**Background**

We build end-of-line packing equipment and sell it through dealers, who install it in food and consumer-goods plants. These plants still stack many cartons by hand. We need a five-axis palletizing robot arm on its own pedestal, with a gripper for one common carton. Dealers will fit their own tools for heavier work. The control cabinet is a separate project.

**Goals**

- Carry 80 kg at the tool flange, tool included, centred 250 mm below it.
- Work up to 1,700 mm from the swivel axis, all round, with the gripping face 400 to 1,800 mm above the floor.
- Tilt the tool 10° either way from plumb, for sloping conveyors.
- Reach 150°/s on the main axes and 400°/s at the tool's turn.
- With the supplied gripper, move six cartons a minute through a half turn. A carton is 520 x 380 x 255 mm and weighs 12 kg.
- Return to a taught point within 0.5 mm.
- Bring at least 20 signal cores and two air lines to the elbow for dealers' tools.

**Constraints**

- Tool flange to ISO 9409-1-80-6-M8; robot safety to ISO 10218-1.
- Supply: 400 V three-phase, 4.5 kW averaged over a cycle.
- Indoor use among carton dust, IP54.
- Foot within 850 mm square; complete station under 1,000 kg.
- Any backup battery must come out without unplugging the supply.
- 800 a year, at a factory cost of 25,000 dollars or less without the cabinet.
- Our shop mills, turns, cuts gears, works sheet, welds and paints. Outside suppliers cover castings, forgings, extrusions, mouldings, heat treatment and standard drive parts.

## Design

**How far, how fast, how heavy**

With my gripper the wrist's pitch axis stands 315 mm above the gripping face. I put the shoulder 1,540 above the floor and 145 ahead of the swivel axis. The lowest far point then lies 825 below the shoulder and 1,555 out, a distance of 1,760. Links of 870 and √(210² + 1,025²) = 1,046 give 1,916.

A parallelogram linkage would keep the tool plumb without a motor, but it can't tilt it 10°. So I drive all five axes and set them in series: swivel, shoulder, elbow, pitch and flange.

The worst static case is the arm stretched out level. I estimate 139 kg for the lower arm, 80 for the elbow and forearm, and 14 for the wrist. The shoulder then holds 9.81 x (94 x 1.92 + 80 x 1.1 + 139 x 0.4) = 3,180 N m. A 28.4 N m motor through 156:1 at 85 % gives 3,770, and I rate the joint at the reducer's 3,720, with 9,300 at peak. The elbow needs about 1,150 N m and has 1,600.

The swivel carries no weight in torque, only inertia: about 580 kg m² at full stretch. Its 4,900 N m peak gives 8.4 rad/s², before the motor's own rotor is counted.

At 180°/s and full reach, 80 kg pulls outward with 80 x π² x 2.06 = 1,630 N. Centred 250 below the flange, that puts about 470 N m on the flange reducer's bearings. Braking the swivel at 8.4 rad/s² adds 1,380 N across it and makes that about 620; they allow 740. The outward pull also puts about 690 N m on the pitch joint. That is over its 412 rated but under its 1,030 peak, so it is allowed only in short bursts.

**Keeping weight off the far end**

Each kilogram at the wrist costs 19 N m at the shoulder. The two wrist motors weigh 6.3 kg each. Moving them from the wrist to the elbow saves 12.6 x 9.81 x 1.046 = 129 N m. The forearm's axis runs 210 above the elbow's, so both motors clear the elbow drum.

From there a 42 x 4 tube drives the pitch, and a 20 x 4 tube inside it drives the flange. The inner one whirls at about 5,000 rpm. The flange motor turns at 5,200 at full speed, so I halve that with a spur pair before the shaft and need no mid-span bearing. Mitre gears turn both drives onto the pitch axis. Reducers of 60:1 and 31:1 finish the job, late in the train, where they divide the play of the gears before them.

The wrist is a fork. The pitch reducer carries one side, and a ball bearing on a trunnion steadies the other. Eight M8 screws of class 12.9 hold the reducer to the forearm by friction: 8 x 24 kN x 0.15 x 46 mm = 1,325 N m, against 1,030.

Elbow housing, forearm and wrist body are sand-cast in A356 and aged to T6. The forearm's thinnest ring is at its front bearings, 82 outside and 68 inside. Peak pitch torque and the load put about 38 MPa there. Two M5 set screws keep the bearings on their shoulder. In the ring's top and bottom their holes would raise the stress about threefold locally, to 114 MPa, and sand-cast A356-T6 endures only about 60. So they sit in its sides, where the head's flat faces make the wall 10 thick instead of 7. There this torque leaves about 3 x 38 x 2.5 / 41 = 7 MPa at the holes' edges. The ring still needs a fatigue test, at the swivel's peak torque too, which bends it sideways, and so at these holes, when the forearm points down.

Base, turret and lower arm are ductile iron, also sand-cast. Stiffness counts more there, and their mass lies nearer the axes. The lower arm is hollow, with walls of about 11 mm. It is cranked outward so that the forearm can swing past it in the swivel's own plane. Welded boxes would need many seams round these curved shapes. Die-casting tools for the aluminium pieces won't pay back at 800 a year.

The castings ask for draft, rounded corners and fixture holes. Bearing seats and pilots are bored afterwards. A pilot centres each reducer, and one pin clocks its carrier.

**Half a turn either way, with cables inside**

The lines must reach the turret through 360° of travel. A loop outside the base would sweep where pallets stand, so they go up the middle. That calls for a hollow swivel reducer, with its motor to one side driving a centre gear: 86/24 x 35 = 125:1. The 0.08 mm of play in that mesh is divided by 35, which leaves 0.04 mm at full reach.

Twist is the hard part. The seal in the turret's neck lies 332 above the base's floor cover. Even with that whole length free, 180° would be 542°/m, and robot cable takes 360. The pedestal is hollow, so I hang a closed steel well in it and clamp the lines near its bottom. That leaves 600 free: 300°/m, or 303 at the hard stops. The well reaches 376 below the base's feet. This arm therefore can't be bolted to a flat floor without a hollow riser or a pit.

A fixed stop can't allow a full turn, because the dog on the turret is 40 wide. The dog instead swings a loose lever against one of two lugs and stops at 182° either way. Shoulder and elbow meet urethane pads just past their working ranges.

The sleeve outside carries 23 user cores, an earth and two air lines to the elbow. It runs in saddle clamps over steel rubbing plates.

**Pedestal and foot**

The column is 300 x 10 square tube between 31.75 plates. The shoulder's peak torque stresses it to 9.3 x 10⁶ / 1.085 x 10⁶ = 8.6 MPa square to its sides, and to about 12 across its corners. The foot is 760 square, on eight M20 anchors. That torque alone, in its worst direction, pulls a corner anchor with about 7.3 kN. The arm's outward pull at speed comes on top, and anchors and floor have yet to be sized for both. Plate, tube and weld suit the cost aim here; a cast pedestal would need another large pattern.

**Holding the carton**

A clamp needs room beside each carton, and a packed layer has none. Four 50 mm suction cups grip from above. At −60 kPa they pull 470 N against 118 N of weight. With friction of 0.5 they hold (470 − 118) x 0.5 = 176 N sideways, twice what 7 m/s² asks. A half turn at 1,700 mm within that limit takes about 2.4 s. Two of them leave five seconds of a ten-second cycle for picking and placing. At the arm's top speed and full reach the carton would slide off, so the palletizing program holds the speed down. A slip in the program, or an emergency stop with its brakes, could throw 12 kg at someone, so our manual must demand a dealer's fence round the cell that stops a flying carton.

**Putting it together**

Motors, reducers, bearings, seals and mitre gears are bought. The reducers' outside sizes follow my castings and must be agreed with their supplier.

The turret, swivel reducer and base are built on an open stand. The lines are threaded with the swivel at mid-range and clamped in the well. The well is then lowered through the top plate, and the base is bolted down. Motors, lower arm and elbow follow.

The long tubes go in through the forearm's nose on their front stubs. The rear stubs slide onto the splines through the open gear room, before the motor plate closes it. The same stubs serve both ends, which halves the number of different stubs. The encoders' backup cell sits on a small hatch in the connector panel and comes out while the panel and its plugs stay put.

**Check against the brief**

The model that follows doesn't yet have the swivel's buffers, and I can't release it without them.

- 80 kg: to be tested. Shoulder and elbow hold it within their rated torque, and the pitch joint uses its peak at full speed and reach, so its mean torque over a cycle must be worked out against the rated 412 N m. The forearm's front ring needs its fatigue test, and the three large reducers' tilting loads must be agreed with their supplier.
- Working range: met. The tool reaches 1,874 mm out at the lowest height and more above it, all round.
- Tilt of 10°: met, in the arm's own upright plane. I still have to ask you whether any conveyor slopes across that plane, which five axes can't follow. The pitch joint gives 15° until the forearm points 20° up, and over a pallet or conveyor beside the foot it never rises above 6°.
- Speeds: met, 180 and 500°/s. Shoulder and elbow motors then turn at 4,680 of their 5,000 rpm, and the flange's at 5,200 of 6,000.
- Six cartons a minute: to be tested.
- Repeatability of 0.5 mm: to be tested; the reducers' lost motion decides it.
- User lines: met, 23 cores and two air lines.
- Tool flange: met, six M8 on an 80 mm circle round a 50 mm pilot.
- ISO 10218-1: not met, and the rest to be tested. The swivel's stop is steel on iron and sized for the drive's peak torque, not for the full-speed impact that the standard asks. It needs crushable buffers for 580 x π² / 2 = 2,860 J plus the rotor's share; their travel must be worked out, and has to end before the dog slips off the lever, which comes sooner than the 216° that the lines' twist allows. Lever, lugs and dog must bear the buffers' push. The pads at shoulder and elbow need the same sum.
- Average power: to be tested. A fast lift takes about 12 kW for under half a second.
- IP54: to be tested.
- Foot: met, 760 mm.
- Mass: met at an estimated 864 kg, carton included.
- Battery: met; its 64 x 90 board leaves through a 72 x 98 window beside the main socket.
- Cost: not costed; bought parts and shop hours must be added up against the 25,000 dollars before release. Sand castings, the welded pedestal, cut sheet, bought mitre gears and the shared stubs serve it.

A few upright edges on the turret's pads and in the forearm's screw pockets still need a hand scraper before painting.

design.py (build123d, millimetres) builds the pieces and their assembly, and ends with product, the parts list, where each made piece names the folder of its shop programs. Its other words: bodies: what moves as one, the first standing still; joins: how the copies of a body hold; joints: a tree, each at 0 in the pose drawn; stops: copies that meet at the end of a range; couples: gears, screws, belts and cables; followers: pushed along until they touch; cables: drawn only; order: each copy with the way it comes from, and how far; show: about six seconds of the product at work; stands: false if it is held, hung or bolted down; mounted: what a wall, door or bench holds; carries: the load of its use; yearly: how many are made in a year; spec: the ratings, loads, sizes and flows of such a product; drives: what moves each axis; tools: tool points with their payload. Part 1 of 5:

FILE: design.py
"""Five-axis palletizing arm, 80 kg, on its pedestal, with a vacuum gripper and a carton."""

import math
from bisect import bisect
from collections import namedtuple
from functools import cache
from itertools import accumulate

from build123d import *


CUT = Mode.SUBTRACT

# ------------------------------------------------------------------ axes and pose
SHOULDER_OUT, SHOULDER_UP = 145, 540
LOWER_ARM, ELBOW_RISE, FOREARM, WRIST_DROP = 870, 210, 1025, 175
PEDESTAL_H = 1000
SWIVEL, LEAN, DROOP, TOOL_TURN = 120, 11, 73, 60
SWIVEL_RANGE, LEAN_RANGE, TOOL_RANGE = (-180, 180), (-90, 135), (-360, 360)
ELBOW_RANGE = (-115, 80)
PITCH_RANGE = (-85, 125)  # from straight ahead: the flange plumb at every forearm angle, and 15 degrees to each side, less where the forearm is over 20 degrees up

# ------------------------------------------------------------------ kinds of table
PITCH = {3: 0.5, 4: 0.7, 5: 0.8, 6: 1, 8: 1.25, 10: 1.5, 12: 1.75, 20: 2.5}
TAP_DRILL = {3: 2.5, 4: 3.3, 5: 4.2, 6: 5, 8: 6.8, 10: 8.5, 12: 10.2, 20: 17.5}
CLEAR = {3: 3.4, 4: 4.5, 5: 5.5, 6: 6.6, 8: 9, 10: 11, 12: 13.5, 20: 22}
CAP_HEAD = {3: (5.5, 2.5), 4: (7, 3), 5: (8.5, 4), 6: (10, 5), 8: (13, 6), 10: (16, 8), 12: (18, 10), 20: (30, 17)}  # ISO 4762: head, key
COUNTERBORE = {5: 9, 6: 11, 8: 14.5, 10: 18, 12: 20}
KEYS = {12: (4, 2.5, 1.8), 19: (6, 3.5, 2.8), 24: (8, 4, 3.3), 28: (5, 3, 2.3), 35: (10, 5, 3.3)}  # width, depth in shaft, depth in hub
PLAY, PRESS, SLIDE = 0.04, 0.02, 0.01  # on the diameter: a pilot's clearance, a pressed seat's interference, an H7 seat in which a bearing's outer ring slides
EDGE_BREAK, PLATE_BREAK = 0.5, 1.5  # chamfers where a hand meets a milled edge, and a plasma-cut one
# What a pilot or a round dowel centres is clocked by one diamond pin, whose lands stand across the line between the two. With 0.05
# of play at the lands, the pin's hole may lie 0.12 nearer or further
DIAMOND_L, DIAMOND_UNDER, DIAMOND_LAND = {6: 10, 8: 12, 10: 12}, 0.03, 0.2  # length of shank and of head; the head's undersize; a land's share of the diameter

# A plane lies on the face that is cut, and its z points out of the metal.
Holes = namedtuple("Holes", "name plane points d depth tap tap_depth pitch kind", defaults=(0, 0, 0, "drill"))
Seat = namedtuple("Seat", "name plane d depth lead", defaults=(0,))
Bolts = namedtuple("Bolts", "size length grip plane points")  # the plane lies under the heads
Flange = namedtuple("Flange", "a b angle outline holes flanges", defaults=((), ()))  # bent from the edge a-b; its x runs from b to a
Sheet = namedtuple("Sheet", "outline holes flanges", defaults=((), ()))  # outline: corners, or a diameter; holes: (x, y, d) or (x, y, width, height, radius)
Gear = namedtuple("Gear", "module teeth z0 z1")
Motor = namedtuple("Motor", "name square corner plate pcd screw pilot shaft collar reach stator brake encoder cap kg")
Reducer = namedtuple("Reducer", "name ratio carrier body flange start flange0 flange1 end bore kg")  # heights from the carrier's face


def polar(r, angle):
    return r * math.cos(math.radians(angle)), r * math.sin(math.radians(angle))


def circle_of(pcd, count, first=0.0):
    return [polar(pcd / 2, first + 360 * k / count) for k in range(count)]


def corners(x, y):
    return [(x, y), (-x, y), (-x, -y), (x, -y)]


def groups(rows, first):
    """Three groups of screws between a reducer's crankshafts; rows: (radius, angles)."""
    return [polar(r, first + 120 * k + a) for k in range(3) for r, angles in rows for a in angles]


def up(z, x=0.0, y=0.0):
    return Plane((x, y, z), (1, 0, 0), (0, 0, 1))


def down(z, x=0.0, y=0.0):
    return Plane((x, y, z), (1, 0, 0), (0, 0, -1))


def ahead(x, y=0.0, z=0.0):
    return Plane((x, y, z), (0, 0, 1), (1, 0, 0))


def astern(x, y=0.0, z=0.0):
    return Plane((x, y, z), (0, 0, 1), (-1, 0, 0))


def flipped(plane):
    return Plane(plane.origin, plane.x_dir, -plane.z_dir)


def turned_by(plane, angle):
    return Plane(plane.location * Rot(0, 0, angle))


def within(frame, table):
    """A table of holes or bolts as a piece sees it that stands at frame."""
    return table._replace(plane=Plane(frame.location.inverse() * table.plane.location))


def tapped(name, bolts, through=0):
    depth = bolts.length - bolts.grip + (3 if bolts.size > 10 else 2)
    drilled = through or math.ceil(depth + 3 * PITCH[bolts.size])
    return Holes(name, bolts.plane.offset(-bolts.grip), bolts.points, TAP_DRILL[bolts.size], drilled, bolts.size, through or depth, PITCH[bolts.size], "through" if through else "drill")


def cleared(name, bolts, depth=0):
    return Holes(name, bolts.plane, bolts.points, CLEAR[bolts.size], depth or bolts.grip, kind="through")


def sunk(name, bolts, depth):
    return Holes(name, bolts.plane.offset(depth), bolts.points, COUNTERBORE[bolts.size], depth, kind="flat")


def plug_hole(name, plane, depth):
    return Holes(name, plane, [(0, 0)], 9, depth, 10, 10, 1, "through")  # M10 x 1


def taper_plug_hole(name, plane, depth):
    return plug_hole(name, plane, depth)._replace(tap_depth=13)


def dowel_holes(name, plane, points, d, depth):
    return Holes(name, plane, points, d, depth, kind="ream")


def pin_seats(name, plane, points, d):
    """Reamed under size, since a diamond pin must not turn."""
    return dowel_holes(name, plane, points, d - PRESS, DIAMOND_L[d] + 1)


# ------------------------------------------------------------------ bought drives
# The motors have their class's standard flange and shaft. The reducers' outsides are fitted to the castings and are no one catalogue's
MOTOR_KIT = "with shaft seal, 24 V brake, absolute encoder and thermal protector"
BIG_MOTOR = Motor(f"AC servo motor 400 V 4.4 kW, 28.4 Nm at 24 A, 71 peak, wound for 5000 rpm, 180 flange, {MOTOR_KIT}", 180, 234, 18, 200, 12, 114.3, 35, 15, 79, 150, 45, 96, 33, 24)
MID_MOTOR = Motor(f"AC servo motor 400 V 2 kW, 12.7 Nm at 11 A, 38 peak, wound for 5000 rpm, 130 flange, {MOTOR_KIT}", 130, 166, 12, 145, 8, 110, 24, 10, 55, 128, 42, 84, 30, 11.5)
SMALL_MOTOR = Motor(f"AC servo motor 400 V 1.5 kW, 4.9 Nm at 5 A, 14.7 peak, wound for 6000 rpm, 100 flange, {MOTOR_KIT}", 100, 132, 10, 115, 6, 95, 19, 15, 45, 126, 40, 76, 30, 6.3)
SWIVEL_REDUCER = Reducer("hollow cycloidal reducer 35:1, 1960 Nm", 35, 232, 262, 310, 8, 42, 72, 88, 100, 38)
SHOULDER_REDUCER = Reducer("cycloidal reducer 156:1, 3720 Nm", 156, 225, 260, 332, 6, 100, 125, 137, 57, 52)
ELBOW_REDUCER = Reducer("cycloidal reducer 156:1, 1600 Nm", 156, 160, 190, 238, 5, 37, 57, 97, 41, 21)
PITCH_REDUCER = Reducer("cycloidal reducer 60:1, 412 Nm", 60, 112, 132, 186, 4, 46, 58, 66, 37, 6.8)
# 80 kg, centred 0.3 m under the flange's bearings and swung at 180 deg/s at full reach, tilts them with 490 Nm.
FLANGE_REDUCER = Reducer("cycloidal reducer 31:1, 122 Nm, 740 Nm of tilt", 31, 80, 104, 132, 4, 8, 20, 44, 19, 3.2)

# Reducer cases, motors and the tool flange seat on O-rings. Every other clamped face of a grease room gets liquid gasket,
# and every screw, nut and taper plug a sealing thread locker; neither is drawn

# ------------------------------------------------------------------ pedestal and base: z from the mounting face, x to the base's front
COLUMN, COLUMN_WALL, PLATE_T, TOP_PLATE, FOOT_PLATE, ANCHORS = 300, 10, 31.75, 480, 760, 330  # foot and anchors
GUSSET, GUSSET_T = [(0, 0), (190, 0), (190, 25), (25, 240), (0, 240)], 12.7
BASE_HALF, BASE_CHAMFER, BASE_PAD, BASE_RELIEF, BASE_FLANGE, BASE_H = 234, 56, 108, 8, 30, 218
BASE_CONE = [(0, 20), (208, 20), (208, 30), (196, 30, 10), (180, 188), (177, 192), (176, BASE_H, 6), (158, BASE_H, 3), (156, 196, 6), (0, 196)]
BASE_RIB, BASE_RIB_T = [(170, 25), (218, 25), (186, 178, 8), (170, 184)], 22
DECK_UNDER, DECK_TOP, DECK_RECESS = 168, 190, 196
BASE_ROOM = [(0, 0), (184, 0), (165, DECK_UNDER + 10, 14), (130, DECK_UNDER + 10), (120, DECK_UNDER), (0, DECK_UNDER)]
BOX_END, BOX_WALL, BOX_WINDOW = -385, 13, (216, 150, 20)
BOX_PLAN = [(-120, 112), (-232, 112, 20), (-268, 141, 20), (BOX_END, 141), (BOX_END, -141), (-268, -141, 20), (-232, -112, 20), (-120, -112)]
BOX_CEILING = BASE_H - BOX_WALL - 3
BOX_ROOM = [(-198, 97, 8), (-238, 97, 20), (-274, 126, 20), (BOX_END + 20, 126, 8), (BOX_END + 20, -126, 8), (-274, -126, 20), (-238, -97, 20), (-198, -97, 8)]
BOX_BACK = Plane((BOX_END, 0, 113), (0, -1, 0), (-1, 0, 0))
STOP_BLOCK = (-330, 64, 56, 232)  # middle, length, width, top
# The turret's dog swings the stop lever against one of two lugs, which ends the swivel at 182 degrees either way
LEVER, LEVER_TAIL, LEVER_SWING, LEVER_AT = (175, 35, 25), 20, 22, up(STOP_BLOCK[3], -340)
LEVER_LUG, LEVER_LUG_TOP, STOP_DRAFT = (68, 104, 54), 256, 4  # from and to, along the lever; width
LUG_POCKET, LUG_CAP = (20, 38, 6), 9  # cored into each lug from the box, which leaves it an even wall
LEVER_LUG_OFF = (LEVER[1] + LEVER_LUG[2]) / 2 - (STOP_BLOCK[3] - BASE_H + 6) * math.tan(math.radians(STOP_DRAFT))  # its middle, beside the swung lever
LEVER_LUGS_AT = [Plane(turned_by(LEVER_AT, s * LEVER_SWING).location * Pos(sum(LEVER_LUG[:2]) / 2, s * LEVER_LUG_OFF)) for s in (1, -1)]
PIVOT_D, PIVOT_L, PIVOT_THREAD, PIVOT_PLAY, PIVOT_BOSS_Z = 16, 40, (12, 18), 0.5, 184  # an ISO 7379 shoulder screw
PIVOT_SEAT = Seat("pivot seat", LEVER_AT, PIVOT_D, PIVOT_L - LEVER[2] - PIVOT_PLAY, 0.5)
LEVER_HOLES = [dowel_holes("pivot", up(LEVER[2]), [(0, 0)], PIVOT_D, LEVER[2])._replace(kind="ream through")]
SHEET_T, HEAVY_T, GASKET_T = 3.04, 4.76, 1  # the harness hangs on the heavy gauge
BEND_R = {SHEET_T: 4, HEAVY_T: 10}
CLAMP_SPAN, CLAMP_FOOT, CLAMP_RISE, CLAMP_L, HARNESS_D = 72, 14, 36, 30, 42
CLAMP_HOLES = [(0, CLAMP_SPAN / 2), (0, -CLAMP_SPAN / 2)]
CLIP_TAB, CLIP_BAND, WRIST_CLIP_D, LEAD_CLIP_D = 2, 3, 13, 22
WASHER_10, WASHER_20, NUTS = 2, 3, {4: (7, 3.2), 6: (10, 5.2), 12: (17, 5), 22: (27, 5)}  # across flats, height
BASE_BOLTS = Bolts(20, 60, BASE_FLANGE + WASHER_20, up(BASE_FLANGE + WASHER_20), corners(195, 140) + corners(130, 197))
BASE_DOWELS = [(0, 220), (0, -220), (220, 0)]
BASE_PIN_H, BASE_PIN_UNDER = 24, 0.1  # a round dowel centres the base, and a diamond pin with this head clocks it
SWIVEL_AT = up(DECK_TOP)
SWIVEL_CARRIER_BOLTS = Bolts(12, 40, DECK_TOP - DECK_UNDER, down(DECK_UNDER), circle_of(190, 12, 15))
SWIVEL_DOWEL = [(95, 0)]
BASE_PLUG = down(DECK_UNDER, -85)  # grease goes in here, behind the connector panel, and rises through the reducer
TUBE_D, TUBE_BORE, TUBE_FLANGE, TUBE_FLANGE_T, TUBE_L, LINER_BORE = 70, 64, 116, 8, 177, 58
TUBE_BOLTS = Bolts(6, 16, TUBE_FLANGE_T, down(DECK_UNDER - TUBE_FLANGE_T), circle_of(96, 4, 45))
PANEL = (262, 190, 14)
PANEL_AT = BOX_BACK.offset(GASKET_T)
PANEL_BOLTS = Bolts(6, 14, GASKET_T + SHEET_T, PANEL_AT.offset(SHEET_T), corners(121, 62) + corners(60, 85))
BASE_CLAMP_AT, EARTH_AT = up(BASE_RELIEF + BOX_WALL, -216), up(BASE_RELIEF + BOX_WALL, -335, -70)  # on the box's floor
LUG_T, LUG_L, TOOTHED_T = 1, 20, 0.7  # the toothed washer lies under the lug, and bites through the paint
BASE_CLAMP_BOLTS = Bolts(6, 35, BOX_WALL + CLAMP_FOOT, flipped(BASE_CLAMP_AT).offset(BOX_WALL), CLAMP_HOLES)
EARTH_BOLT = Bolts(6, 22, BOX_WALL + TOOTHED_T + LUG_T, flipped(EARTH_AT).offset(BOX_WALL), [(0, 0)])
FLOOR_COVER_D, FLOOR_SEAT_Z, SILL_Z = 408, 11, 30  # the cover shuts the base from below, between its feet
FLOOR_COVER_AT = down(FLOOR_SEAT_Z - GASKET_T)
FLOOR_BOLTS = Bolts(5, 12, GASKET_T + SHEET_T, FLOOR_COVER_AT.offset(SHEET_T), circle_of(392, 12, 15))
# A shut well hangs from the floor cover into the pedestal. The swivel's lines turn in it, and rise from a clamp on the axis
WELL, WELL_WALL, WELL_L, WELL_X = (200, 100), 4, 380, -35  # a hollow section to EN 10219
WELL_OUT, WELL_SEAM, WELL_IN = ((WELL[0] - 2 * k, WELL[1] - 2 * k, 2 * WELL_WALL - k) for k in (0, WELL_WALL / 2, WELL_WALL))
WELL_WINDOW, WELL_MOUTH_BREAK = (210, 124, 16), 1  # the top plate's window passes the well with its screws' heads
WELL_AT = up(FLOOR_SEAT_Z - GASKET_T - SHEET_T - WELL_L, WELL_X)
CLAMP_PLATE, CLAMP_PLATE_T, WELL_CLAMP_UP, WELL_SCREWS_UP = (120, 112), WELL_IN[1] / 2 - CLAMP_RISE, 100, 60  # the plate stands on the well's floor, in its corner
CLAMP_PLATE_AT = Plane((0, -WELL_IN[1] / 2, WELL_AT.origin.Z), (0, 0, 1), (0, 1, 0))
WELL_CLAMP_AT = up(CLAMP_PLATE_T, WELL_CLAMP_UP)
WELL_CLAMP_BOLTS = Bolts(6, 22, CLAMP_FOOT, WELL_CLAMP_AT.offset(CLAMP_FOOT), CLAMP_HOLES)
WELL_BOLTS = Bolts(6, 12, WELL_WALL, down(-WELL_WALL, WELL_SCREWS_UP), CLAMP_HOLES)
CLAMP_PLATE_HOLES = [tapped("clamp screws", WELL_CLAMP_BOLTS, CLAMP_PLATE_T), tapped("well screws", WELL_BOLTS, CLAMP_PLATE_T)]
BASE_SEATS = [Seat("carrier pilot", up(DECK_RECESS), SWIVEL_REDUCER.carrier, DECK_RECESS - DECK_TOP, 1), Seat("cable tube bore", up(DECK_TOP), TUBE_D, DECK_TOP - DECK_UNDER),
              Seat("floor cover seat", down(0), FLOOR_COVER_D + 2, FLOOR_SEAT_Z), PIVOT_SEAT]
BASE_HOLES = [
    dowel_holes("dowel holes", up(BASE_FLANGE), BASE_DOWELS, 8, BASE_FLANGE - BASE_RELIEF)._replace(kind="ream through"),
    cleared("holding-down bolts", BASE_BOLTS._replace(plane=up(BASE_FLANGE)), BASE_FLANGE),
    cleared("carrier screws", SWIVEL_CARRIER_BOLTS),
    pin_seats("carrier dowel", up(DECK_TOP), SWIVEL_DOWEL, 10),
    tapped("pivot screw", Bolts(*PIVOT_THREAD, 0, LEVER_AT.offset(-PIVOT_SEAT.depth), [(0, 0)])),
    tapped("cable tube screws", TUBE_BOLTS),
    plug_hole("swivel grease port", BASE_PLUG, DECK_TOP - DECK_UNDER),
    tapped("floor cover screws", FLOOR_BOLTS),
    tapped("panel screws", PANEL_BOLTS),
    cleared("clamp screws", BASE_CLAMP_BOLTS, BOX_WALL), cleared("earth screw", EARTH_BOLT, BOX_WALL),
]
TOP_PLATE_HOLES = [tapped("base bolts", BASE_BOLTS, PLATE_T), dowel_holes("dowel hole", up(0), BASE_DOWELS[:1], 8, 18), pin_seats("diamond pin seat", up(0), BASE_DOWELS[1:2], 8)]

# The connector panel: x and y as seen from behind the base.
MAIN_SOCKET_AT, MAIN_SOCKET, MAIN_SOCKET_CUT = (0, 0), (44, 140, 28), (36, 112, 3)  # size 24 B
MAIN_SOCKET_BOLTS = Bolts(4, 12, 4 + SHEET_T, up(SHEET_T + 4, *MAIN_SOCKET_AT), corners(16, 65))
USER_SOCKET_AT, USER_SOCKET_D, AIR_PORT_D = (68, 28), 36, 22
USER_FLANGE, USER_FLANGE_T, USER_SOCKET_Z, AIR_PORT_Z, RC_3_8 = 44.5, 3, (-16, 22), (-16, 18), 16.66  # shell size 24; behind and before the panel
USER_SOCKET_BOLTS = Bolts(3, 6, USER_FLANGE_T, up(USER_FLANGE_T), corners(17.45, 17.45))
USER_PLUG_L, USER_THREAD = 46, (38.1, 1.411)  # 1 1/2-18 UNEF
AIR_PORTS_AT = [(52, -36), (86, -36)]
BOARD, BOARD_T, BOARD_AT, BOARD_POSTS, POST_H = (64, 90), 1.6, (-68, 0), corners(27, 40), 10
BOARD_FEED, BOARD_OUTLETS = (4, -36), [(22, 24 - 11 * k) for k in range(5)]  # its plugs
CELL_AT, CELL_HOLDER_PEGS = (-12, -20), [(-6, 2.75), (6, 49.25)]  # the holder's plus pin, and its fixing holes from there
BOARD_BOLTS = Bolts(3, 8, BOARD_T, up(BOARD_T), BOARD_POSTS)
HATCH, HATCH_WINDOW = (88, 124, 6), (72, 98, 3)  # the board and its cell come out on the hatch, while the panel stays shut
HATCH_AT = up(SHEET_T + GASKET_T, *BOARD_AT)
HATCH_BOLTS = Bolts(4, 8, GASKET_T + SHEET_T, HATCH_AT.offset(SHEET_T), corners(37, 55))

# ------------------------------------------------------------------ turret: z from the mounting face, x towards the arm
TABLE_UNDER, TABLE_TOP, HUB_TOP, NECK_TOP, TOWER_TOP = DECK_TOP + SWIVEL_REDUCER.flange1, 318, 336, 352, 440
TABLE = [(0, TABLE_UNDER), (232, TABLE_UNDER), (230, TABLE_TOP, 14), (172, TABLE_TOP, 20), (150, HUB_TOP, 20), (72, HUB_TOP, 6), (66, NECK_TOP, 3), (0, NECK_TOP)]
TABLE_POCKET = [(166, TABLE_UNDER), (216, TABLE_UNDER), (213, 302, 8), (169, 302, 8)]
SWIVEL_PINION, CENTRE_GEAR = Gear(2.5, 24, 134, 158), Gear(2.5, 86, 0, 20)
CENTRE_GEAR_Z, TOWER_ANGLE = 284, 118
TOWER_AT = turned_by(up(TOWER_TOP, *polar(SWIVEL_PINION.module * (SWIVEL_PINION.teeth + CENTRE_GEAR.teeth) / 2, TOWER_ANGLE)), TOWER_ANGLE)
TOWER_ROOM = [(0, -164), (40, -164), (40, -128), (33, -128), (33, -113), (42, -98), (68, -86, 10), (68, -26, 10), (0, -26)]
PINION_BEARING_Z, PINION_CLIP = 114, (111.85, 2.15, 47)  # from the motor's flange; the bearing takes the teeth's 1.6 kN off the motor's shaft
# The lines leave the cable tube through a seal in the turret's neck: the sleeve, then power and encoder lead of the swivel and of the shoulder
NECK_BORE, NECK_SEAL_T, POWER_D, ENCODER_D = 74, 10, 14, 7
NECK_LINES = [(HARNESS_D, polar(11, 225)), (POWER_D, polar(21, 90)), (ENCODER_D, polar(24, 124)), (POWER_D, polar(21, 0)), (ENCODER_D, polar(23, 38))]
GEAR_ROOM_D, GEAR_ROOM_TOP = 236, 312
SHOULDER_AT = Plane((SHOULDER_OUT, 0, SHOULDER_UP), (1, 0, 0), (0, -1, 0))  # z points to the lower arm's side
CHEEK_R, CHEEK_FACE, CHEEK_BACK, FOOT_BACK = 168, 50, -25, -4
CHEEK_SKIN, MOTOR_PAD = CHEEK_BACK + 3, (BIG_MOTOR.square + 2, BIG_MOTOR.corner + 2)
CHEEK = [(0, CHEEK_SKIN), (128, CHEEK_SKIN), (CHEEK_R, -12, 12), (CHEEK_R, CHEEK_FACE), (0, CHEEK_FACE)]
CHEEK_FRONT = [(79, -234), (75, -200, 40), (100, -148, 120), (146, -78)]
CHEEK_FOOT = [(-92, -226), *CHEEK_FRONT, (-120, -112), (-78, -166, 50)]
APRON = [(SHOULDER_OUT + x, SHOULDER_UP + z, *r) for x, z, *r in CHEEK_FRONT] + [(266, 462), (226, 396, 130), (200, 342, 50), (198, 306)]  # the cheek's front runs on round the motor
CHEEK_FLOOR = 10  # of the grease room, behind the blind holes of the motor's screws
CHEEK_ROOM = [(0, CHEEK_FLOOR), (108, CHEEK_FLOOR, 10), (112, CHEEK_FACE), (0, CHEEK_FACE)]
BUTTRESS, BUTTRESS_T, BUTTRESS_X = [(0, 306), (150, 306), (150, 314), (108, 345, 30), (104, 436, 30), (0, 446)], 18, 122
STOP_LUG, LEAN_OVERRUN = (130, 220, 42), 0.75  # from and to, along the lower arm; width; degrees past the range at which its pad lies flat on the lug
DOG = (196, 228, 40, 226)  # from, to, width, bottom
PAD_ANGLES, PAD_OUT, PAD_PLATE, PAD_Z = (-90, -160), 240, (30, 54), 291
REST_PAD = [(0, 200), (60, 200), (58, 244), (2, 244)]  # the turret lies on it while its cheek is milled
POSTS, POST_TOP = [(-150, -120), (-60, -185)], 340
SWIVEL_CASE_BOLTS = Bolts(12, 50, 30, down(TABLE_UNDER - 30), circle_of(286, 16, 11.25 - TOWER_ANGLE)[1:-1])
SHOULDER_CASE_BOLTS = Bolts(12, 45, 25, SHOULDER_AT.offset(CHEEK_FACE + 25), circle_of(298, 16, 11.25))
SWIVEL_MOTOR_AT = flipped(TOWER_AT)
SHOULDER_MOTOR_AT = SHOULDER_AT.offset(CHEEK_BACK)
CENTRE_GEAR_BOLTS = Bolts(6, 30, CENTRE_GEAR.z1, up(CENTRE_GEAR.z1), circle_of(132, 6))
PAD_PLANES = [Plane((*polar(PAD_OUT, a), PAD_Z), (*polar(1, a + 90), 0), (*polar(1, a), 0)) for a in PAD_ANGLES]
PAD_BOLTS = [Bolts(8, 16, SHEET_T, p.offset(SHEET_T), [(0, 15), (0, -15)]) for p in PAD_PLANES]
TURRET_BRACKET_BOLTS = Bolts(8, 16, HEAVY_T, up(POST_TOP + HEAVY_T), POSTS)
LEAD_CLIPS_AT = [turned_by(up(HUB_TOP, x, y), a) for x, y, a in ((-124, -40, 0), (95, 96, 75))]  # they keep the swivel's twist off the motors' plugs
LEAD_CLIP_BOLTS = [Bolts(6, 12, CLIP_TAB, p.offset(CLIP_TAB), [(0, 0)]) for p in LEAD_CLIPS_AT]
SWIVEL_PLUGS = [up(HUB_TOP, *polar(98, a)) for a in (205, 280)]  # grease and air come out here
SHOULDER_PLUGS = [flipped(Plane(SHOULDER_AT.location * Pos(*polar(102, a), CHEEK_SKIN))) for a in (0, 90)]


def motor_bolts(motor, at, length):
    return Bolts(motor.screw, length, motor.plate, flipped(at).offset(motor.plate), circle_of(motor.pcd, 4, 45))


SWIVEL_MOTOR_BOLTS, SHOULDER_MOTOR_BOLTS = motor_bolts(BIG_MOTOR, SWIVEL_MOTOR_AT, 35), motor_bolts(BIG_MOTOR, SHOULDER_MOTOR_AT, 35)
TURRET_SEATS = [
    Seat("swivel reducer pilot", down(TABLE_UNDER), SWIVEL_REDUCER.body, 18, 1),
    Seat("centre bearing seat", down(GEAR_ROOM_TOP), 115 + SLIDE, 13, 1),
    Seat("bearing relief", down(325), 104, 3),
    Seat("lip seal seat", down(328), 90, 10, 1),
    Seat("tube passage", down(338), NECK_BORE, NECK_TOP - 338),
    Seat("swivel motor pilot", TOWER_AT, BIG_MOTOR.pilot, 26, 1),
    Seat("pinion bearing seat", TOWER_AT.offset(-104), 72 + SLIDE, 24),
    Seat("shoulder reducer pilot", SHOULDER_AT.offset(CHEEK_FACE), SHOULDER_REDUCER.body, 14, 1),
    Seat("shoulder motor pilot", flipped(SHOULDER_MOTOR_AT), BIG_MOTOR.pilot, CHEEK_FLOOR - CHEEK_BACK, 1),
]
TURRET_HOLES = [
    tapped("swivel case screws", SWIVEL_CASE_BOLTS),
    tapped("shoulder case screws", SHOULDER_CASE_BOLTS),
    tapped("swivel motor screws", SWIVEL_MOTOR_BOLTS),
    tapped("shoulder motor screws", SHOULDER_MOTOR_BOLTS),
    tapped("bracket screws", TURRET_BRACKET_BOLTS),
    *[tapped("pad screws", b) for b in PAD_BOLTS],
    *[tapped("lead clip screw", b) for b in LEAD_CLIP_BOLTS],
    *[plug_hole("swivel grease port", p, HUB_TOP - GEAR_ROOM_TOP) for p in SWIVEL_PLUGS],
    *[plug_hole("shoulder grease port", p, CHEEK_FLOOR + 6 - CHEEK_SKIN) for p in SHOULDER_PLUGS],
]

# ------------------------------------------------------------------ lower arm: x from the shoulder to the elbow, z out from the middle plane
ARM_ROWS = [  # x, front, rear, inner, outer, fullness (outer, inner), widest line
    (-160, -160, 160, 94, 240, (3.2, 9), 116), (30, -157, 157, 94, 241, (3.4, 9), 118), (110, -137, 137, 94, 242, (4, 8), 128), (200, -115, 115, 96, 243, (5, 7), 146),
    (280, -104, 104, 104, 246, (6, 6), 166), (380, -101, 101, 136, 258, (6, 6), 182), (470, -100, 100, 166, 272, (6, 5), 186), (650, -102, 102, 168, 278, (6, 5), 186),
    (745, -110, 110, 166, 276, (6, 5), 186), (868, -119, 119, 160, 262, (6, 5), 186), (989, -119, 119, 160, 256, (6, 5), 186)]
ARM_ENDS = dict(start=(160, "z"), end=(119, "z"))
ARM_PARTING = 186
ARM_ROOM_ROWS = [(128, -113, 113, 107, 229, 5, 168), (181, -108, 108, 107, 231, 5, 170), (280, -93, 93, 116, 235, 5, 176), (380, -90, 90, 148, 246, 5, 197), (470, -89, 89, 178, 261, 5, 219),
                 (650, -91, 91, 179, 267, 5, 223), (726, -97, 97, 179, 264, 5, 221), (778, -98, 98, 179, 260, 5, 220)]
# The hollow runs on round both hubs at an even wall, so that their risers can feed the corners
SHOULDER_HUB = [(0, 100), (180, 100), (161, 119, 16), (161, 217, 16), (180, 236), (0, 236)]
ELBOW_HUB = [(0, 170), (140, 170), (121, 189, 16), (129, 252, 16), (148, 271), (0, 271)]
ARM_CORE_HOLES, ARM_CORE_HOLE_D = (330, 600), 70
SHOULDER_FACE, SHOULDER_SEAT, ELBOW_FACE, ELBOW_SEAT = 215, 175, 192, 155
SHOULDER_DISH = [(0, SHOULDER_FACE), (120, SHOULDER_FACE, 6), (146, 260), (0, 260)]
SHOULDER_CUP = [(0, 80), (138, 80), (134, SHOULDER_SEAT - 4, 6), (0, SHOULDER_SEAT - 4)]
ELBOW_BOSS = [(0, 134), (118, 134, 4), (120, ARM_PARTING), (108, ARM_PARTING + 10), (0, ARM_PARTING + 10)]
ELBOW_CUP = [(0, 120), (101, 120), (99, ELBOW_SEAT - 4, 3), (0, ELBOW_SEAT - 4)]
ELBOW_DISH = [(0, ELBOW_FACE), (88, ELBOW_FACE, 6), (118, 300), (0, 300)]
ELBOW_SLOPE = [(765, 290), (775, 274), (852, 206, 30), (1010, 200), (1010, 290)]
SHOULDER_CARRIER_BOLTS = Bolts(12, 45, 26, up(SHOULDER_SEAT + 26), groups([(98, (-21, -7, 7, 21)), (74, (-19, 0, 19))], 0))
ELBOW_CARRIER_BOLTS = Bolts(10, 40, 25, up(ELBOW_SEAT + 25, LOWER_ARM), groups([(68, (-27, -9, 9, 27)), (46, (0,))], 60))
SHOULDER_DOWEL, ELBOW_DOWEL = [polar(98, 60)], [polar(68, 120)]
ARM_PLUGS = [up(SHOULDER_FACE, -58), up(ELBOW_FACE, LOWER_ARM + 66)]
ARM_STOP = (184, 222, 50, 18)  # from, to, width, inner end
ARM_LUGS_X, ARM_LUG, ARM_LUG_Y, ARM_LUG_Z = (215, 725), (34, 50, 6), 106, (ARM_PARTING - 14, ARM_PARTING + 22)
LOWER_GUARD_Z, UPPER_GUARD_Z = 252, 283
GUARD_PADS = [(200, LOWER_GUARD_Z), (280, LOWER_GUARD_Z), (468, UPPER_GUARD_Z), (550, UPPER_GUARD_Z)]
GUARD_PAD = (26, 124)
ARM_CLAMP_BOLTS = [Bolts(6, 30, CLAMP_FOOT + SHEET_T, up(z + SHEET_T + CLAMP_FOOT, x), CLAMP_HOLES) for x, z in GUARD_PADS[::2]]
GUARD_BOLTS = [Bolts(6, 14, SHEET_T, up(z + SHEET_T, x), [(0, 48), (0, -48)]) for x, z in GUARD_PADS[1::2]]
# A post on the inner face carries the elbow's two pads, which meet lugs on its housing just past the range
POST_OUT, POST, POST_Z, POST_PAD_Z, STOP_PAD_H, OVERRUN = 144, (44, 56, 10), (176, 66), 80, 9, 1.5
POST_HALF = POST[1] / 2 - (POST_Z[0] - POST_PAD_Z) * math.tan(math.radians(STOP_DRAFT))
STOP_PADS_AT = [*[Plane((203, s * ARM_STOP[2] / 2, 32), (1, 0, 0), (0, s, 0)) for s in (1, -1)],
                *[Plane((LOWER_ARM - POST_OUT, s * POST_HALF, POST_PAD_Z), (1, 0, 0), (0, *polar(1, -90 + s * (90 - STOP_DRAFT)))) for s in (1, -1)]]
ARM_SEATS = [Seat("shoulder carrier pilot", down(SHOULDER_SEAT - 4), SHOULDER_REDUCER.carrier, 4, 1), Seat("elbow carrier pilot", down(ELBOW_SEAT - 4, LOWER_ARM), ELBOW_REDUCER.carrier, 4, 1)]
ARM_FIXTURE_HOLES = Holes("fixture holes, under the upper guard", up(UPPER_GUARD_Z), [(ARM_CORE_HOLES[1], y) for y in (18, -18)], 9, 24, kind="through")
ARM_COUNTERBORES = [sunk("shoulder screw heads", SHOULDER_CARRIER_BOLTS, 14), sunk("elbow screw heads", ELBOW_CARRIER_BOLTS, 12)]
ARM_HOLES = [
    ARM_FIXTURE_HOLES,
    plug_hole("shoulder grease port", ARM_PLUGS[0], SHOULDER_FACE - SHOULDER_SEAT),
    plug_hole("elbow grease port", ARM_PLUGS[1], ELBOW_FACE - ELBOW_SEAT),
    *ARM_COUNTERBORES, cleared("shoulder screws", SHOULDER_CARRIER_BOLTS), cleared("elbow screws", ELBOW_CARRIER_BOLTS),
    pin_seats("shoulder dowel", down(SHOULDER_SEAT), SHOULDER_DOWEL, 10), pin_seats("elbow dowel", down(ELBOW_SEAT, LOWER_ARM), ELBOW_DOWEL, 10),
    *[tapped("guard screws", b, 24) for b in ARM_CLAMP_BOLTS + GUARD_BOLTS],
    *[tapped("stop pad stud", Bolts(6, 12, 0, p, [(0, 0)])) for p in STOP_PADS_AT],
]

# ------------------------------------------------------------------ elbow housing: x along the forearm, y above the elbow axis, z to the lower arm's side
DRUM_FACE, DRUM_FLOOR, CASE_BACK, CASE_FRONT = ELBOW_SEAT - ELBOW_REDUCER.flange1, 25, 95, 335
DRUM = [(0, -34), (119, -34, 8), (122, 0), (119, DRUM_FACE), (0, DRUM_FACE)]
DRUM_POCKET = [(0, -40), (101, -40), (97, DRUM_FLOOR, 4), (0, DRUM_FLOOR)]
WEB, WEB_FACES = [(10, 30, 20), (40, 98, 20), (100, 98, 6), (100, 196, 20), (272, 196, 20), (232, 132, 60), (76, -50, 20)], (-30, 78)
WEB_POCKET, WEB_FLOOR = [(116, 56, 6), (116, 118, 6), (194, 118, 6), (134, 50, 6)], 50
LUG_FACE = POST_HALF + STOP_PAD_H / math.cos(math.radians(STOP_DRAFT)) - POST_PAD_Z * math.tan(math.radians(STOP_DRAFT))  # at the parting, off the post's middle
ELBOW_LUG, ELBOW_LUG_Z = [(96, LUG_FACE), (164, LUG_FACE, 8), (164, 58, 10), (80, 80)], (-24, 94)
CASE_ROWS = [(CASE_BACK, -86, 86, -103, 103, 5, 0), (150, -86, 86, -102, 102, 5, 0), (225, -81, 81, -88, 88, 3.2, 0), (285, -77, 77, -77, 77, 2.2, 0), (CASE_FRONT, -78, 78, -78, 78, 2, 0)]
CASE_ROOM, CASE_WALL_X = (168, 120, 30), 130
CASE_HOLLOW = [(0, 166), (62, 166, 10), (62, 235), (50, 285), (50, CASE_FRONT), (0, CASE_FRONT)]
MOTOR_PLATE, MOTOR_PLATE_T = (214, 178, 36), 14
WRIST_PINION, TUBE_WHEEL, SHAFT_WHEEL = Gear(1.5, 24, 16, 30), Gear(1.5, 48, 29, 44), Gear(1.5, 48, 14, 27)
WRIST_MOTOR_OFF = WRIST_PINION.module * (WRIST_PINION.teeth + TUBE_WHEEL.teeth) / 2
MOTOR_PLATE_AT = astern(CASE_BACK, ELBOW_RISE)
PITCH_MOTOR_AT, FLANGE_MOTOR_AT = (ahead(CASE_BACK - MOTOR_PLATE_T, ELBOW_RISE, s * WRIST_MOTOR_OFF) for s in (1, -1))
ELBOW_MOTOR_AT = up(DRUM_FLOOR)
REAR_STUB_AT = ahead(83, ELBOW_RISE)
ELBOW_CASE_BOLTS = Bolts(10, 40, 20, up(DRUM_FACE + 20), circle_of(214, 12, 15))
ELBOW_MOTOR_BOLTS = motor_bolts(MID_MOTOR, ELBOW_MOTOR_AT, 25)
WRIST_MOTOR_BOLTS = [motor_bolts(SMALL_MOTOR, at, 22) for at in (PITCH_MOTOR_AT, FLANGE_MOTOR_AT)]
MOTOR_PLATE_BOLTS = Bolts(8, 30, MOTOR_PLATE_T, MOTOR_PLATE_AT.offset(MOTOR_PLATE_T), corners(66, 70) + [(0, -72)])
MOTOR_PLATE_DOWELS = [(33, -72), (-33, -72)]
HOOD_BOLTS = Bolts(8, 35, MOTOR_PLATE_T + HEAVY_T, MOTOR_PLATE_AT.offset(MOTOR_PLATE_T + HEAVY_T), [(24, 72), (-24, 72)])
ROOT_SEAT_X = 404
FOREARM_BOLTS = Bolts(10, 90, ROOT_SEAT_X + WASHER_10 - CASE_FRONT, ahead(ROOT_SEAT_X + WASHER_10, ELBOW_RISE), circle_of(134, 8, 22.5))
FOREARM_DOWEL, FOREARM_PILOT, SPIGOT_PLAY, NOSE_BORE = [(0, 67)], 110, 0.1, 68
SIDE_BOSS_Z, NECK_FLATS = 108, (292, 151)  # the flats that the vise grips: from, across
WEB_FIXTURE_HOLES = Holes("fixture holes", up(WEB_FACES[1]), [(130, 70), (162, 104)], 9, WEB_FACES[1] - WEB_FLOOR, kind="through")
GUIDE_BOLTS = Bolts(6, 14, HEAVY_T, up(SIDE_BOSS_Z + HEAVY_T), [(x, y) for y in (160, 264) for x in (120, 160)])
HORN_AT = up(SIDE_BOSS_Z + HEAVY_T)
HORN_BOLTS = Bolts(6, 10, HEAVY_T, HORN_AT.offset(HEAVY_T), [(116, 291), (148, 291)])
OUTRIGGER_AT = Plane((262, 134, SIDE_BOSS_Z + HEAVY_T), (*polar(1, 45), 0), (0, 0, 1))
OUTRIGGER_BOLTS = Bolts(8, 25, 2 * HEAVY_T, OUTRIGGER_AT.offset(HEAVY_T), [(-16, 44), (22, 44)])
USER_BRACKET_AT = down(-SIDE_BOSS_Z, 128, ELBOW_RISE)
USER_BRACKET_BOLTS = Bolts(6, 14, SHEET_T, USER_BRACKET_AT.offset(SHEET_T), [(-8, 40), (-8, -40), (56, 0)])
END_WASHER = (6.4, 24, 2)
RETAINER_BOLTS = Bolts(6, 12, END_WASHER[2], astern(CASE_WALL_X - END_WASHER[2], ELBOW_RISE), circle_of(88, 2, 45))  # their washers overlap the rear bearings
ELBOW_PLUGS = [astern(-121, 0, 44), *[Plane((119, ELBOW_RISE + 85, z), (1, 0, 0), (0, 1, 0)) for z in (45, -45)]]
ELBOW_JIG_HOLES = [tapped("retainer screws", RETAINER_BOLTS), *[taper_plug_hole("grease port", p, depth) for p, depth in zip(ELBOW_PLUGS, (67, 26, 26))]]
ELBOW_SEATS = [
    Seat("reducer pilot", up(DRUM_FACE), ELBOW_REDUCER.body, 42, 1),
    Seat("motor pilot", down(DRUM_FLOOR), MID_MOTOR.pilot, 31, 1),
    Seat("bearing seat", astern(CASE_WALL_X, ELBOW_RISE), NOSE_BORE + SLIDE, 24, 1),
    Seat("shaft passage", astern(CASE_WALL_X + 24, ELBOW_RISE), 62, 12),
    *[Seat("room for a pinion's screw", astern(CASE_WALL_X, ELBOW_RISE, s * WRIST_MOTOR_OFF), 24, 7) for s in (1, -1)],
    Seat("forearm pilot", ahead(CASE_FRONT, ELBOW_RISE), FOREARM_PILOT, 7, 1),
]
ELBOW_HOLES = [
    tapped("reducer screws", ELBOW_CASE_BOLTS), tapped("motor screws", ELBOW_MOTOR_BOLTS),
    tapped("motor plate screws", MOTOR_PLATE_BOLTS), tapped("hood screws", HOOD_BOLTS),
    pin_seats("motor plate dowels", MOTOR_PLATE_AT, MOTOR_PLATE_DOWELS, 6),
    tapped("forearm screws", FOREARM_BOLTS), dowel_holes("forearm dowel", ahead(CASE_FRONT, ELBOW_RISE), FOREARM_DOWEL, 6, 11),
    tapped("guide screws", GUIDE_BOLTS), tapped("outrigger screws", OUTRIGGER_BOLTS), tapped("user bracket screws", USER_BRACKET_BOLTS),
    *ELBOW_JIG_HOLES, WEB_FIXTURE_HOLES,
]
# Only the pinions' holes go through, well inside the gear room's outline; each motor's spigot ends on an O-ring in the floor of its pilot.
SPIGOT_H, PINION_HOLE = 4, 48
SPIGOT_ENDS = [up(MOTOR_PLATE_T - SPIGOT_H, s * WRIST_MOTOR_OFF) for s in (1, -1)]
MOTOR_PILOTS = [Seat("motor pilot", p.offset(SPIGOT_H), SMALL_MOTOR.pilot, SPIGOT_H + 0.1, 0.5) for p in SPIGOT_ENDS]
PINION_HOLES = [Seat("pinion hole", p, PINION_HOLE, MOTOR_PLATE_T - SPIGOT_H) for p in SPIGOT_ENDS]
MOTOR_PLATE_HOLES = [
    *[within(MOTOR_PLATE_AT, h) for h in (cleared("plate screws", MOTOR_PLATE_BOLTS), cleared("hood screws", HOOD_BOLTS._replace(plane=MOTOR_PLATE_BOLTS.plane), MOTOR_PLATE_T))],
    *[within(MOTOR_PLATE_AT, tapped("motor screws", b, MOTOR_PLATE_T)) for b in WRIST_MOTOR_BOLTS],
    dowel_holes("dowels", up(MOTOR_PLATE_T), MOTOR_PLATE_DOWELS, 6, MOTOR_PLATE_T)._replace(kind="ream through"),
]

# ------------------------------------------------------------------ forearm: x along its axis from abreast of the elbow
HEAD_R, HEAD_HALF = 58, 44
FOREARM_SKIN = [(0, CASE_FRONT), (80, CASE_FRONT), (80, 408, 4), (69, 420, 30), (53, 540, 600), (52, 850, 300), (41, 915, 150), (41, 995), (0, 995)]
FOREARM_ROOM = [(0, CASE_FRONT - 5), (44, CASE_FRONT - 5), (44, 540), (43, 845), (30, 912), (30, FOREARM + HEAD_R), (0, FOREARM + HEAD_R)]
BOX_PADS, BOX_PAD_Y, BOX_PAD, BOX_BRACKET_T = (640, 810), 58, (30, 64), 6.35
BOX_BRACKET_AT = Plane((sum(BOX_PADS) / 2, BOX_PAD_Y, 0), (1, 0, 0), (0, 1, 0))
BOX_BRACKET_BOLTS = Bolts(6, 16, BOX_BRACKET_T, BOX_BRACKET_AT.offset(BOX_BRACKET_T), corners((BOX_PADS[1] - BOX_PADS[0]) / 2, 23))
FRONT_STUB_AT = astern(FOREARM)
PITCH_AT = up(HEAD_HALF, FOREARM)
PITCH_CARRIER_BOLTS = Bolts(8, 70, 56, PITCH_AT.offset(56), [polar(46, a + k) for a in (90, 270) for k in (-33, -11, 11, 33)])  # class 12.9
SLEEVE_D, SLEEVE_PILOT, SLEEVE_Z = 65, 42, (32, HEAD_HALF, 70)
SLEEVE_BOLTS = Bolts(5, 25, 17, up(HEAD_HALF + 17), corners(23.6, 11))
NOSE_RELIEF, NOSE_CAP_T, RELIEF_END = 72, 9, 36  # the bearings pass the cross bores freely, and meet their seat behind them
TRUNNION_AT = turned_by(down(0, FOREARM), 90)
PITCH_PILOT, PITCH_DOWEL = 70, [polar(46, 140)]
NECK_SIDES, NECK_SUNK = [Plane((FOREARM - 44.3, 0, s * HEAD_HALF), (1, 0, 0), (0, 0, s)) for s in (1, -1)], 3  # set screws that keep the front bearings on their shoulder, at the sides, where the pitch torque hardly bends the ring; one lies under the pitch carrier
HEAD_PLUG = Plane((FOREARM, HEAD_R, 0), (1, 0, 0), (0, 1, 0))
FOREARM_SEATS = [
    Seat("pitch gear bore", PITCH_AT, PITCH_PILOT, HEAD_HALF, 1),
    Seat("trunnion bore", down(-HEAD_HALF, FOREARM), SLEEVE_PILOT, 22, 0.5),
    Seat("nose bore", ahead(FOREARM + HEAD_R), NOSE_RELIEF, HEAD_R + RELIEF_END),
    Seat("bearing seat", ahead(FOREARM - RELIEF_END), NOSE_BORE + SLIDE, 71 - RELIEF_END, 1.9),
]


def placed(frame, table):
    """A piece's table of holes or bolts, as the piece that carries it at frame sees it."""
    return table._replace(plane=Plane(frame.location * table.plane.location))


ROOT_SEATS = FOREARM_BOLTS._replace(plane=ahead(ROOT_SEAT_X), grip=ROOT_SEAT_X - CASE_FRONT)
# Each root screw bears through a hardened washer on the end wall of a milled pocket, and comes in along a cast flute.
FLUTE_D, FLUTE_L, ROOT_POCKET, ROOT_POCKET_H = 22, 100, (12, 28, 3.5), 30
ROOT_SIDES = [Plane((ROOT_SEAT_X + ROOT_POCKET[0] / 2, 0, 0), (1, 0, 0), (0, *polar(1, a))).offset(ROOT_SEATS.points[0][0] - FLUTE_D / 2 - 0.5) for a in (90, 270, 0, 180)]  # the pockets' floors
ROOT_POCKETS = [(0, s * ROOT_SEATS.points[0][1]) for s in (1, -1)]
FOREARM_JIG_HOLES = [*[Holes("set screw", p, [(0, 0)], TAP_DRILL[5], 8 + NECK_SUNK, 5, 8 + NECK_SUNK, PITCH[5], "through") for p in NECK_SIDES], taper_plug_hole("grease port", HEAD_PLUG, 25)]
FOREARM_HOLES = [
    cleared("root screws", ROOT_SEATS), Holes("flutes", ROOT_SEATS.plane.offset(FLUTE_L), ROOT_SEATS.points, FLUTE_D, FLUTE_L, kind="flat"),
    dowel_holes("root dowel", astern(CASE_FRONT), [(x, -y) for x, y in FOREARM_DOWEL], 6, 11),
    tapped("carrier screws", PITCH_CARRIER_BOLTS), tapped("trunnion screws", placed(TRUNNION_AT, SLEEVE_BOLTS)), tapped("bracket screws", BOX_BRACKET_BOLTS),
    pin_seats("carrier dowel", PITCH_AT, PITCH_DOWEL, 8), *FOREARM_JIG_HOLES,
]

# ------------------------------------------------------------------ wrist drive; z from the apex of the mitre pair
BIG_MITRE, SMALL_MITRE = (2, 30, 10, 29, 44, 28, 46), (2, 18, 7, 14, 27, 12, 24)  # module, teeth, face, front, back, bore, hub
SIDE_GEAR = Gear(2, 44, 76, 88)
CROSS_DROP = SIDE_GEAR.module * SIDE_GEAR.teeth
BEARINGS = {"6902": (15, 28, 7, 16), "6909": (45, 68, 12, 130), "6910": (50, 72, 12, 140), "6813": (65, 85, 10, 130), "6818": (90, 115, 13, 280)}  # bore, outside, width, grams
# Both long shafts are tubes, broached at their ends; they slide onto greased involute splines on the stubs, with 0.02 between the flanks.
# The inner one would whirl at 5,000 rpm, and runs at 2,600 at most.
DRIVE_TUBE, DRIVE_SHAFT, END_FLOAT = (42, 4), (20, 4), 1.5  # outside, wall
TUBE_SPLINE, SHAFT_SPLINE, SPLINE_PLAY = Gear(1, 36, 92, 112), Gear(0.8, 17, 108, 122), 0.02

TUBE_SHOULDER, SHAFT_SHOULDER, TUBE_MOUTH, SHAFT_MOUTH = 75, 96, 40, 16.5
# The inner stub's gear overhangs, so its bearings stand apart, with the cross shafts' spacer between their inner rings
STUB_BEARINGS, STUB_CLIP, INNER_BEARINGS, INNER_CLIP, SHAFT_CLIP = (47, 59), (71, 1.85, 42.5), (50, 81), (88, 1.3, 29.4), (48.9, 1.1, 14.3)  # clips: z, width, groove
TUBE_STUB_OUT = [(27, 29), (28 + PRESS, 29.5), (28 + PRESS, 44), (50, 44), (51, 44.5), (51, 47), (45.01, 47), (45.01, 74), (44, TUBE_SHOULDER),  # diameter, z
                 (38, TUBE_SHOULDER), (38, 108), (33.4, TUBE_SPLINE.z1), (33.4, 116), (30, 120)]
TUBE_STUB_IN = [(18, 29), (18, 46), (24, 46), (24, 50), (28 + SLIDE, 50), (28 + SLIDE, 92), (28.4, 93), (28.4, 119.5), (29, 120)]
SHAFT_STUB_OUT = [(11, 14), (12 + PRESS, 14.5), (12 + PRESS, 27), (14, 27), (15.01, 27.5), (15.01, INNER_CLIP[0]), (18, INNER_CLIP[0]), (18, SHAFT_SHOULDER),
                  (15.2, SHAFT_SHOULDER), (15.2, 119), (11.4, SHAFT_SPLINE.z1), (11.4, 125), (6, 130)]
TUBE_NECK, SHAFT_NECK = (TUBE_SHOULDER, TUBE_SPLINE.z0 - TUBE_SHOULDER, 33.4), (SHAFT_SHOULDER, SHAFT_SPLINE.z0 - SHAFT_SHOULDER, 11.4)  # the hob runs out in them
CROSS_SHAFT_OUT = [(11, 14), (12 + PRESS, 14.5), (12 + PRESS, 27), (18, 27), (18, 32), (15.01, 32), (15.01, 69), (14, 69.5), (12 - PRESS, 69.5), (12 - PRESS, 87), (11, 87.5)]
CROSS_BEARINGS = (32, 63)
SPACER_OUT, SPACER_BORE = [(17.5, 39), (18, 39.25), (18, 62.75), (17.5, 63)], 15.1  # the end screw clamps gear, inner rings and spacer against the shaft's collar
STUB_KEY, SHAFT_KEY, SIDE_KEY = (36.5, 12), (20.5, 10), (80, 12)  # middle, length
SEAL_TRACK, SEAL_Z, SUPPORT_Z, LOWER_FLANGE_Z = 70, (51, 58), 59, 58
SLEEVE_FOOT, SLEEVE_TOP = [(41, 32), (SLEEVE_PILOT - PLAY, 32.5)], (64, 70)
SLEEVE_OUT = [*SLEEVE_FOOT, (SLEEVE_PILOT - PLAY, HEAD_HALF), (66.4, HEAD_HALF), (SEAL_TRACK, 49),  # a cone of 20 degrees opens the seal's lip, DIN 3760
              (SEAL_TRACK, SUPPORT_Z), (SLEEVE_D + 0.01, SUPPORT_Z), (SLEEVE_D + 0.01, 69), SLEEVE_TOP]
LOWER_SLEEVE_OUT = [*SLEEVE_FOOT, (SLEEVE_PILOT - PLAY, LOWER_FLANGE_Z), (SLEEVE_D, LOWER_FLANGE_Z), (SLEEVE_D, 69), SLEEVE_TOP]
SLEEVE_IN = [(29, 32), (28 + SLIDE, 32.5), (28 + SLIDE, 39), (24, 39), (24, 62.9), (28 + SLIDE, 62.9), (28 + SLIDE, 69.5), (29, 70)]  # 0.1 of end float between the outer rings
LOWER_SLEEVE_BOLTS = SLEEVE_BOLTS._replace(length=16, grip=6, plane=up(LOWER_FLANGE_Z + 6))
SLEEVE_HOLES, LOWER_SLEEVE_HOLES = ([sunk("screw heads", b, SLEEVE_TOP[1] - b.plane.origin.Z), cleared("screws", b)] for b in (SLEEVE_BOLTS, LOWER_SLEEVE_BOLTS))
SIDE_GEAR_OUT = [(18, 70), (18, 76), (91, 76), (92, 76.5), (92, 87.5), (91, 88)]
WRIST_PINION_OUT = [(30, 0), (31, 0.5), (31, 16), (38, 16), (39, 16.5), (39, 29.5), (38, 30)]
SWIVEL_PINION_OUT = [(48.8, 15), (49.8, 15.5), (49.8, 108), (50.01, 109), (50.01, 126), (53.5, 126), (53.5, 134), (63, 134), (65, 135), (65, 157), (63, 158)]
SWIVEL_PINION_IN = [(36, 15), (35, 15.5), (35, 79), (9, 79), (9, 148), (14.5, 148), (14.5, 158)]
PINION_RELIEF = (70, 6, 43)
CENTRE_GEAR_OUT = [(218, 0), (220, 1), (220, 19), (218, 20), (97, 20), (97, 28), (90.02, 28), (90.02, 40), (88, 41)]
CENTRE_GEAR_IN = [(91, 0), (90, 0.5), (90, 4), (74, 4), (74, 41)]
CENTRE_GEAR_HOLES = [cleared("screws", CENTRE_GEAR_BOLTS)]
CABLE_TUBE_OUT = [(TUBE_FLANGE - 1, 0), (TUBE_FLANGE, 0.5), (TUBE_FLANGE, TUBE_FLANGE_T), (TUBE_D - PLAY, TUBE_FLANGE_T), (TUBE_D - PLAY, TUBE_L - 3), (TUBE_D - 2, TUBE_L)]
CABLE_TUBE_IN = [(TUBE_BORE + 1, 0), (TUBE_BORE, 0.5), (TUBE_BORE, TUBE_L - 0.5), (TUBE_BORE + 1, TUBE_L)]
LINER_OUT = [(63, -4), (TUBE_BORE - 0.2, -3), (TUBE_BORE - 0.2, TUBE_L - 22), (TUBE_BORE + 0.1, TUBE_L - 20), (TUBE_BORE + 0.1, TUBE_L), (68, TUBE_L), (68, TUBE_L + 2), (67, TUBE_L + 3)]
LINER_IN = [(61.5, -4), (59, -2), (LINER_BORE, 1), (LINER_BORE, TUBE_L - 3), (59.5, TUBE_L + 1), (63, TUBE_L + 3)]  # the lines slide on it, and fill a third of it
CABLE_TUBE_AT = up(DECK_UNDER - TUBE_FLANGE_T)
CABLE_TUBE_HOLES = [within(CABLE_TUBE_AT, cleared("screws", TUBE_BOLTS))]

# ------------------------------------------------------------------ wrist body: y up, z along the pitch axis
WRIST_R, RING_IN, RING_OUT, WRIST_BOTTOM = 93, 49, HEAD_HALF + PITCH_REDUCER.flange0, -142
RING = [(0, RING_IN - 1), (WRIST_R, RING_IN - 1, 5), (WRIST_R, RING_OUT), (0, RING_OUT)]
YOKE_ROWS = [(45, -84, 54, -80, 80, 3.6, 0), (90, -82, 58, -75, 75, 3.2, 0), (118, -72, 64, -70, 70, 2.4, 0), (-WRIST_BOTTOM, -67, 67, -67, 67, 2, 0)]  # its wide side runs into the ring
YOKE_AT, YOKE_BLEND = Plane((0, 0, 0), (0, -1, 0), (1, 0, 0)), 6
FORK_GAP = [(-110, 80), (-110, -129), (-12, -61, 25), (40, -61, 20), (110, -50), (110, 80)]
SIDE_IN, SIDE_FLOOR, SIDE_OUT, SIDE_TOP, SIDE_HALF = -48, -72, -98, 57, 57
SIDE_ROOM_R, SIDE_WAIST = 49, 72
SIDE_COVER_T = 6.35
SIDE_CASE = [(0, SIDE_TOP), (-SIDE_HALF, SIDE_TOP - 1.5, 20), (-SIDE_HALF, WRIST_BOTTOM, 16), (SIDE_HALF, WRIST_BOTTOM, 16), (SIDE_HALF, SIDE_TOP - 1.5, 20)]
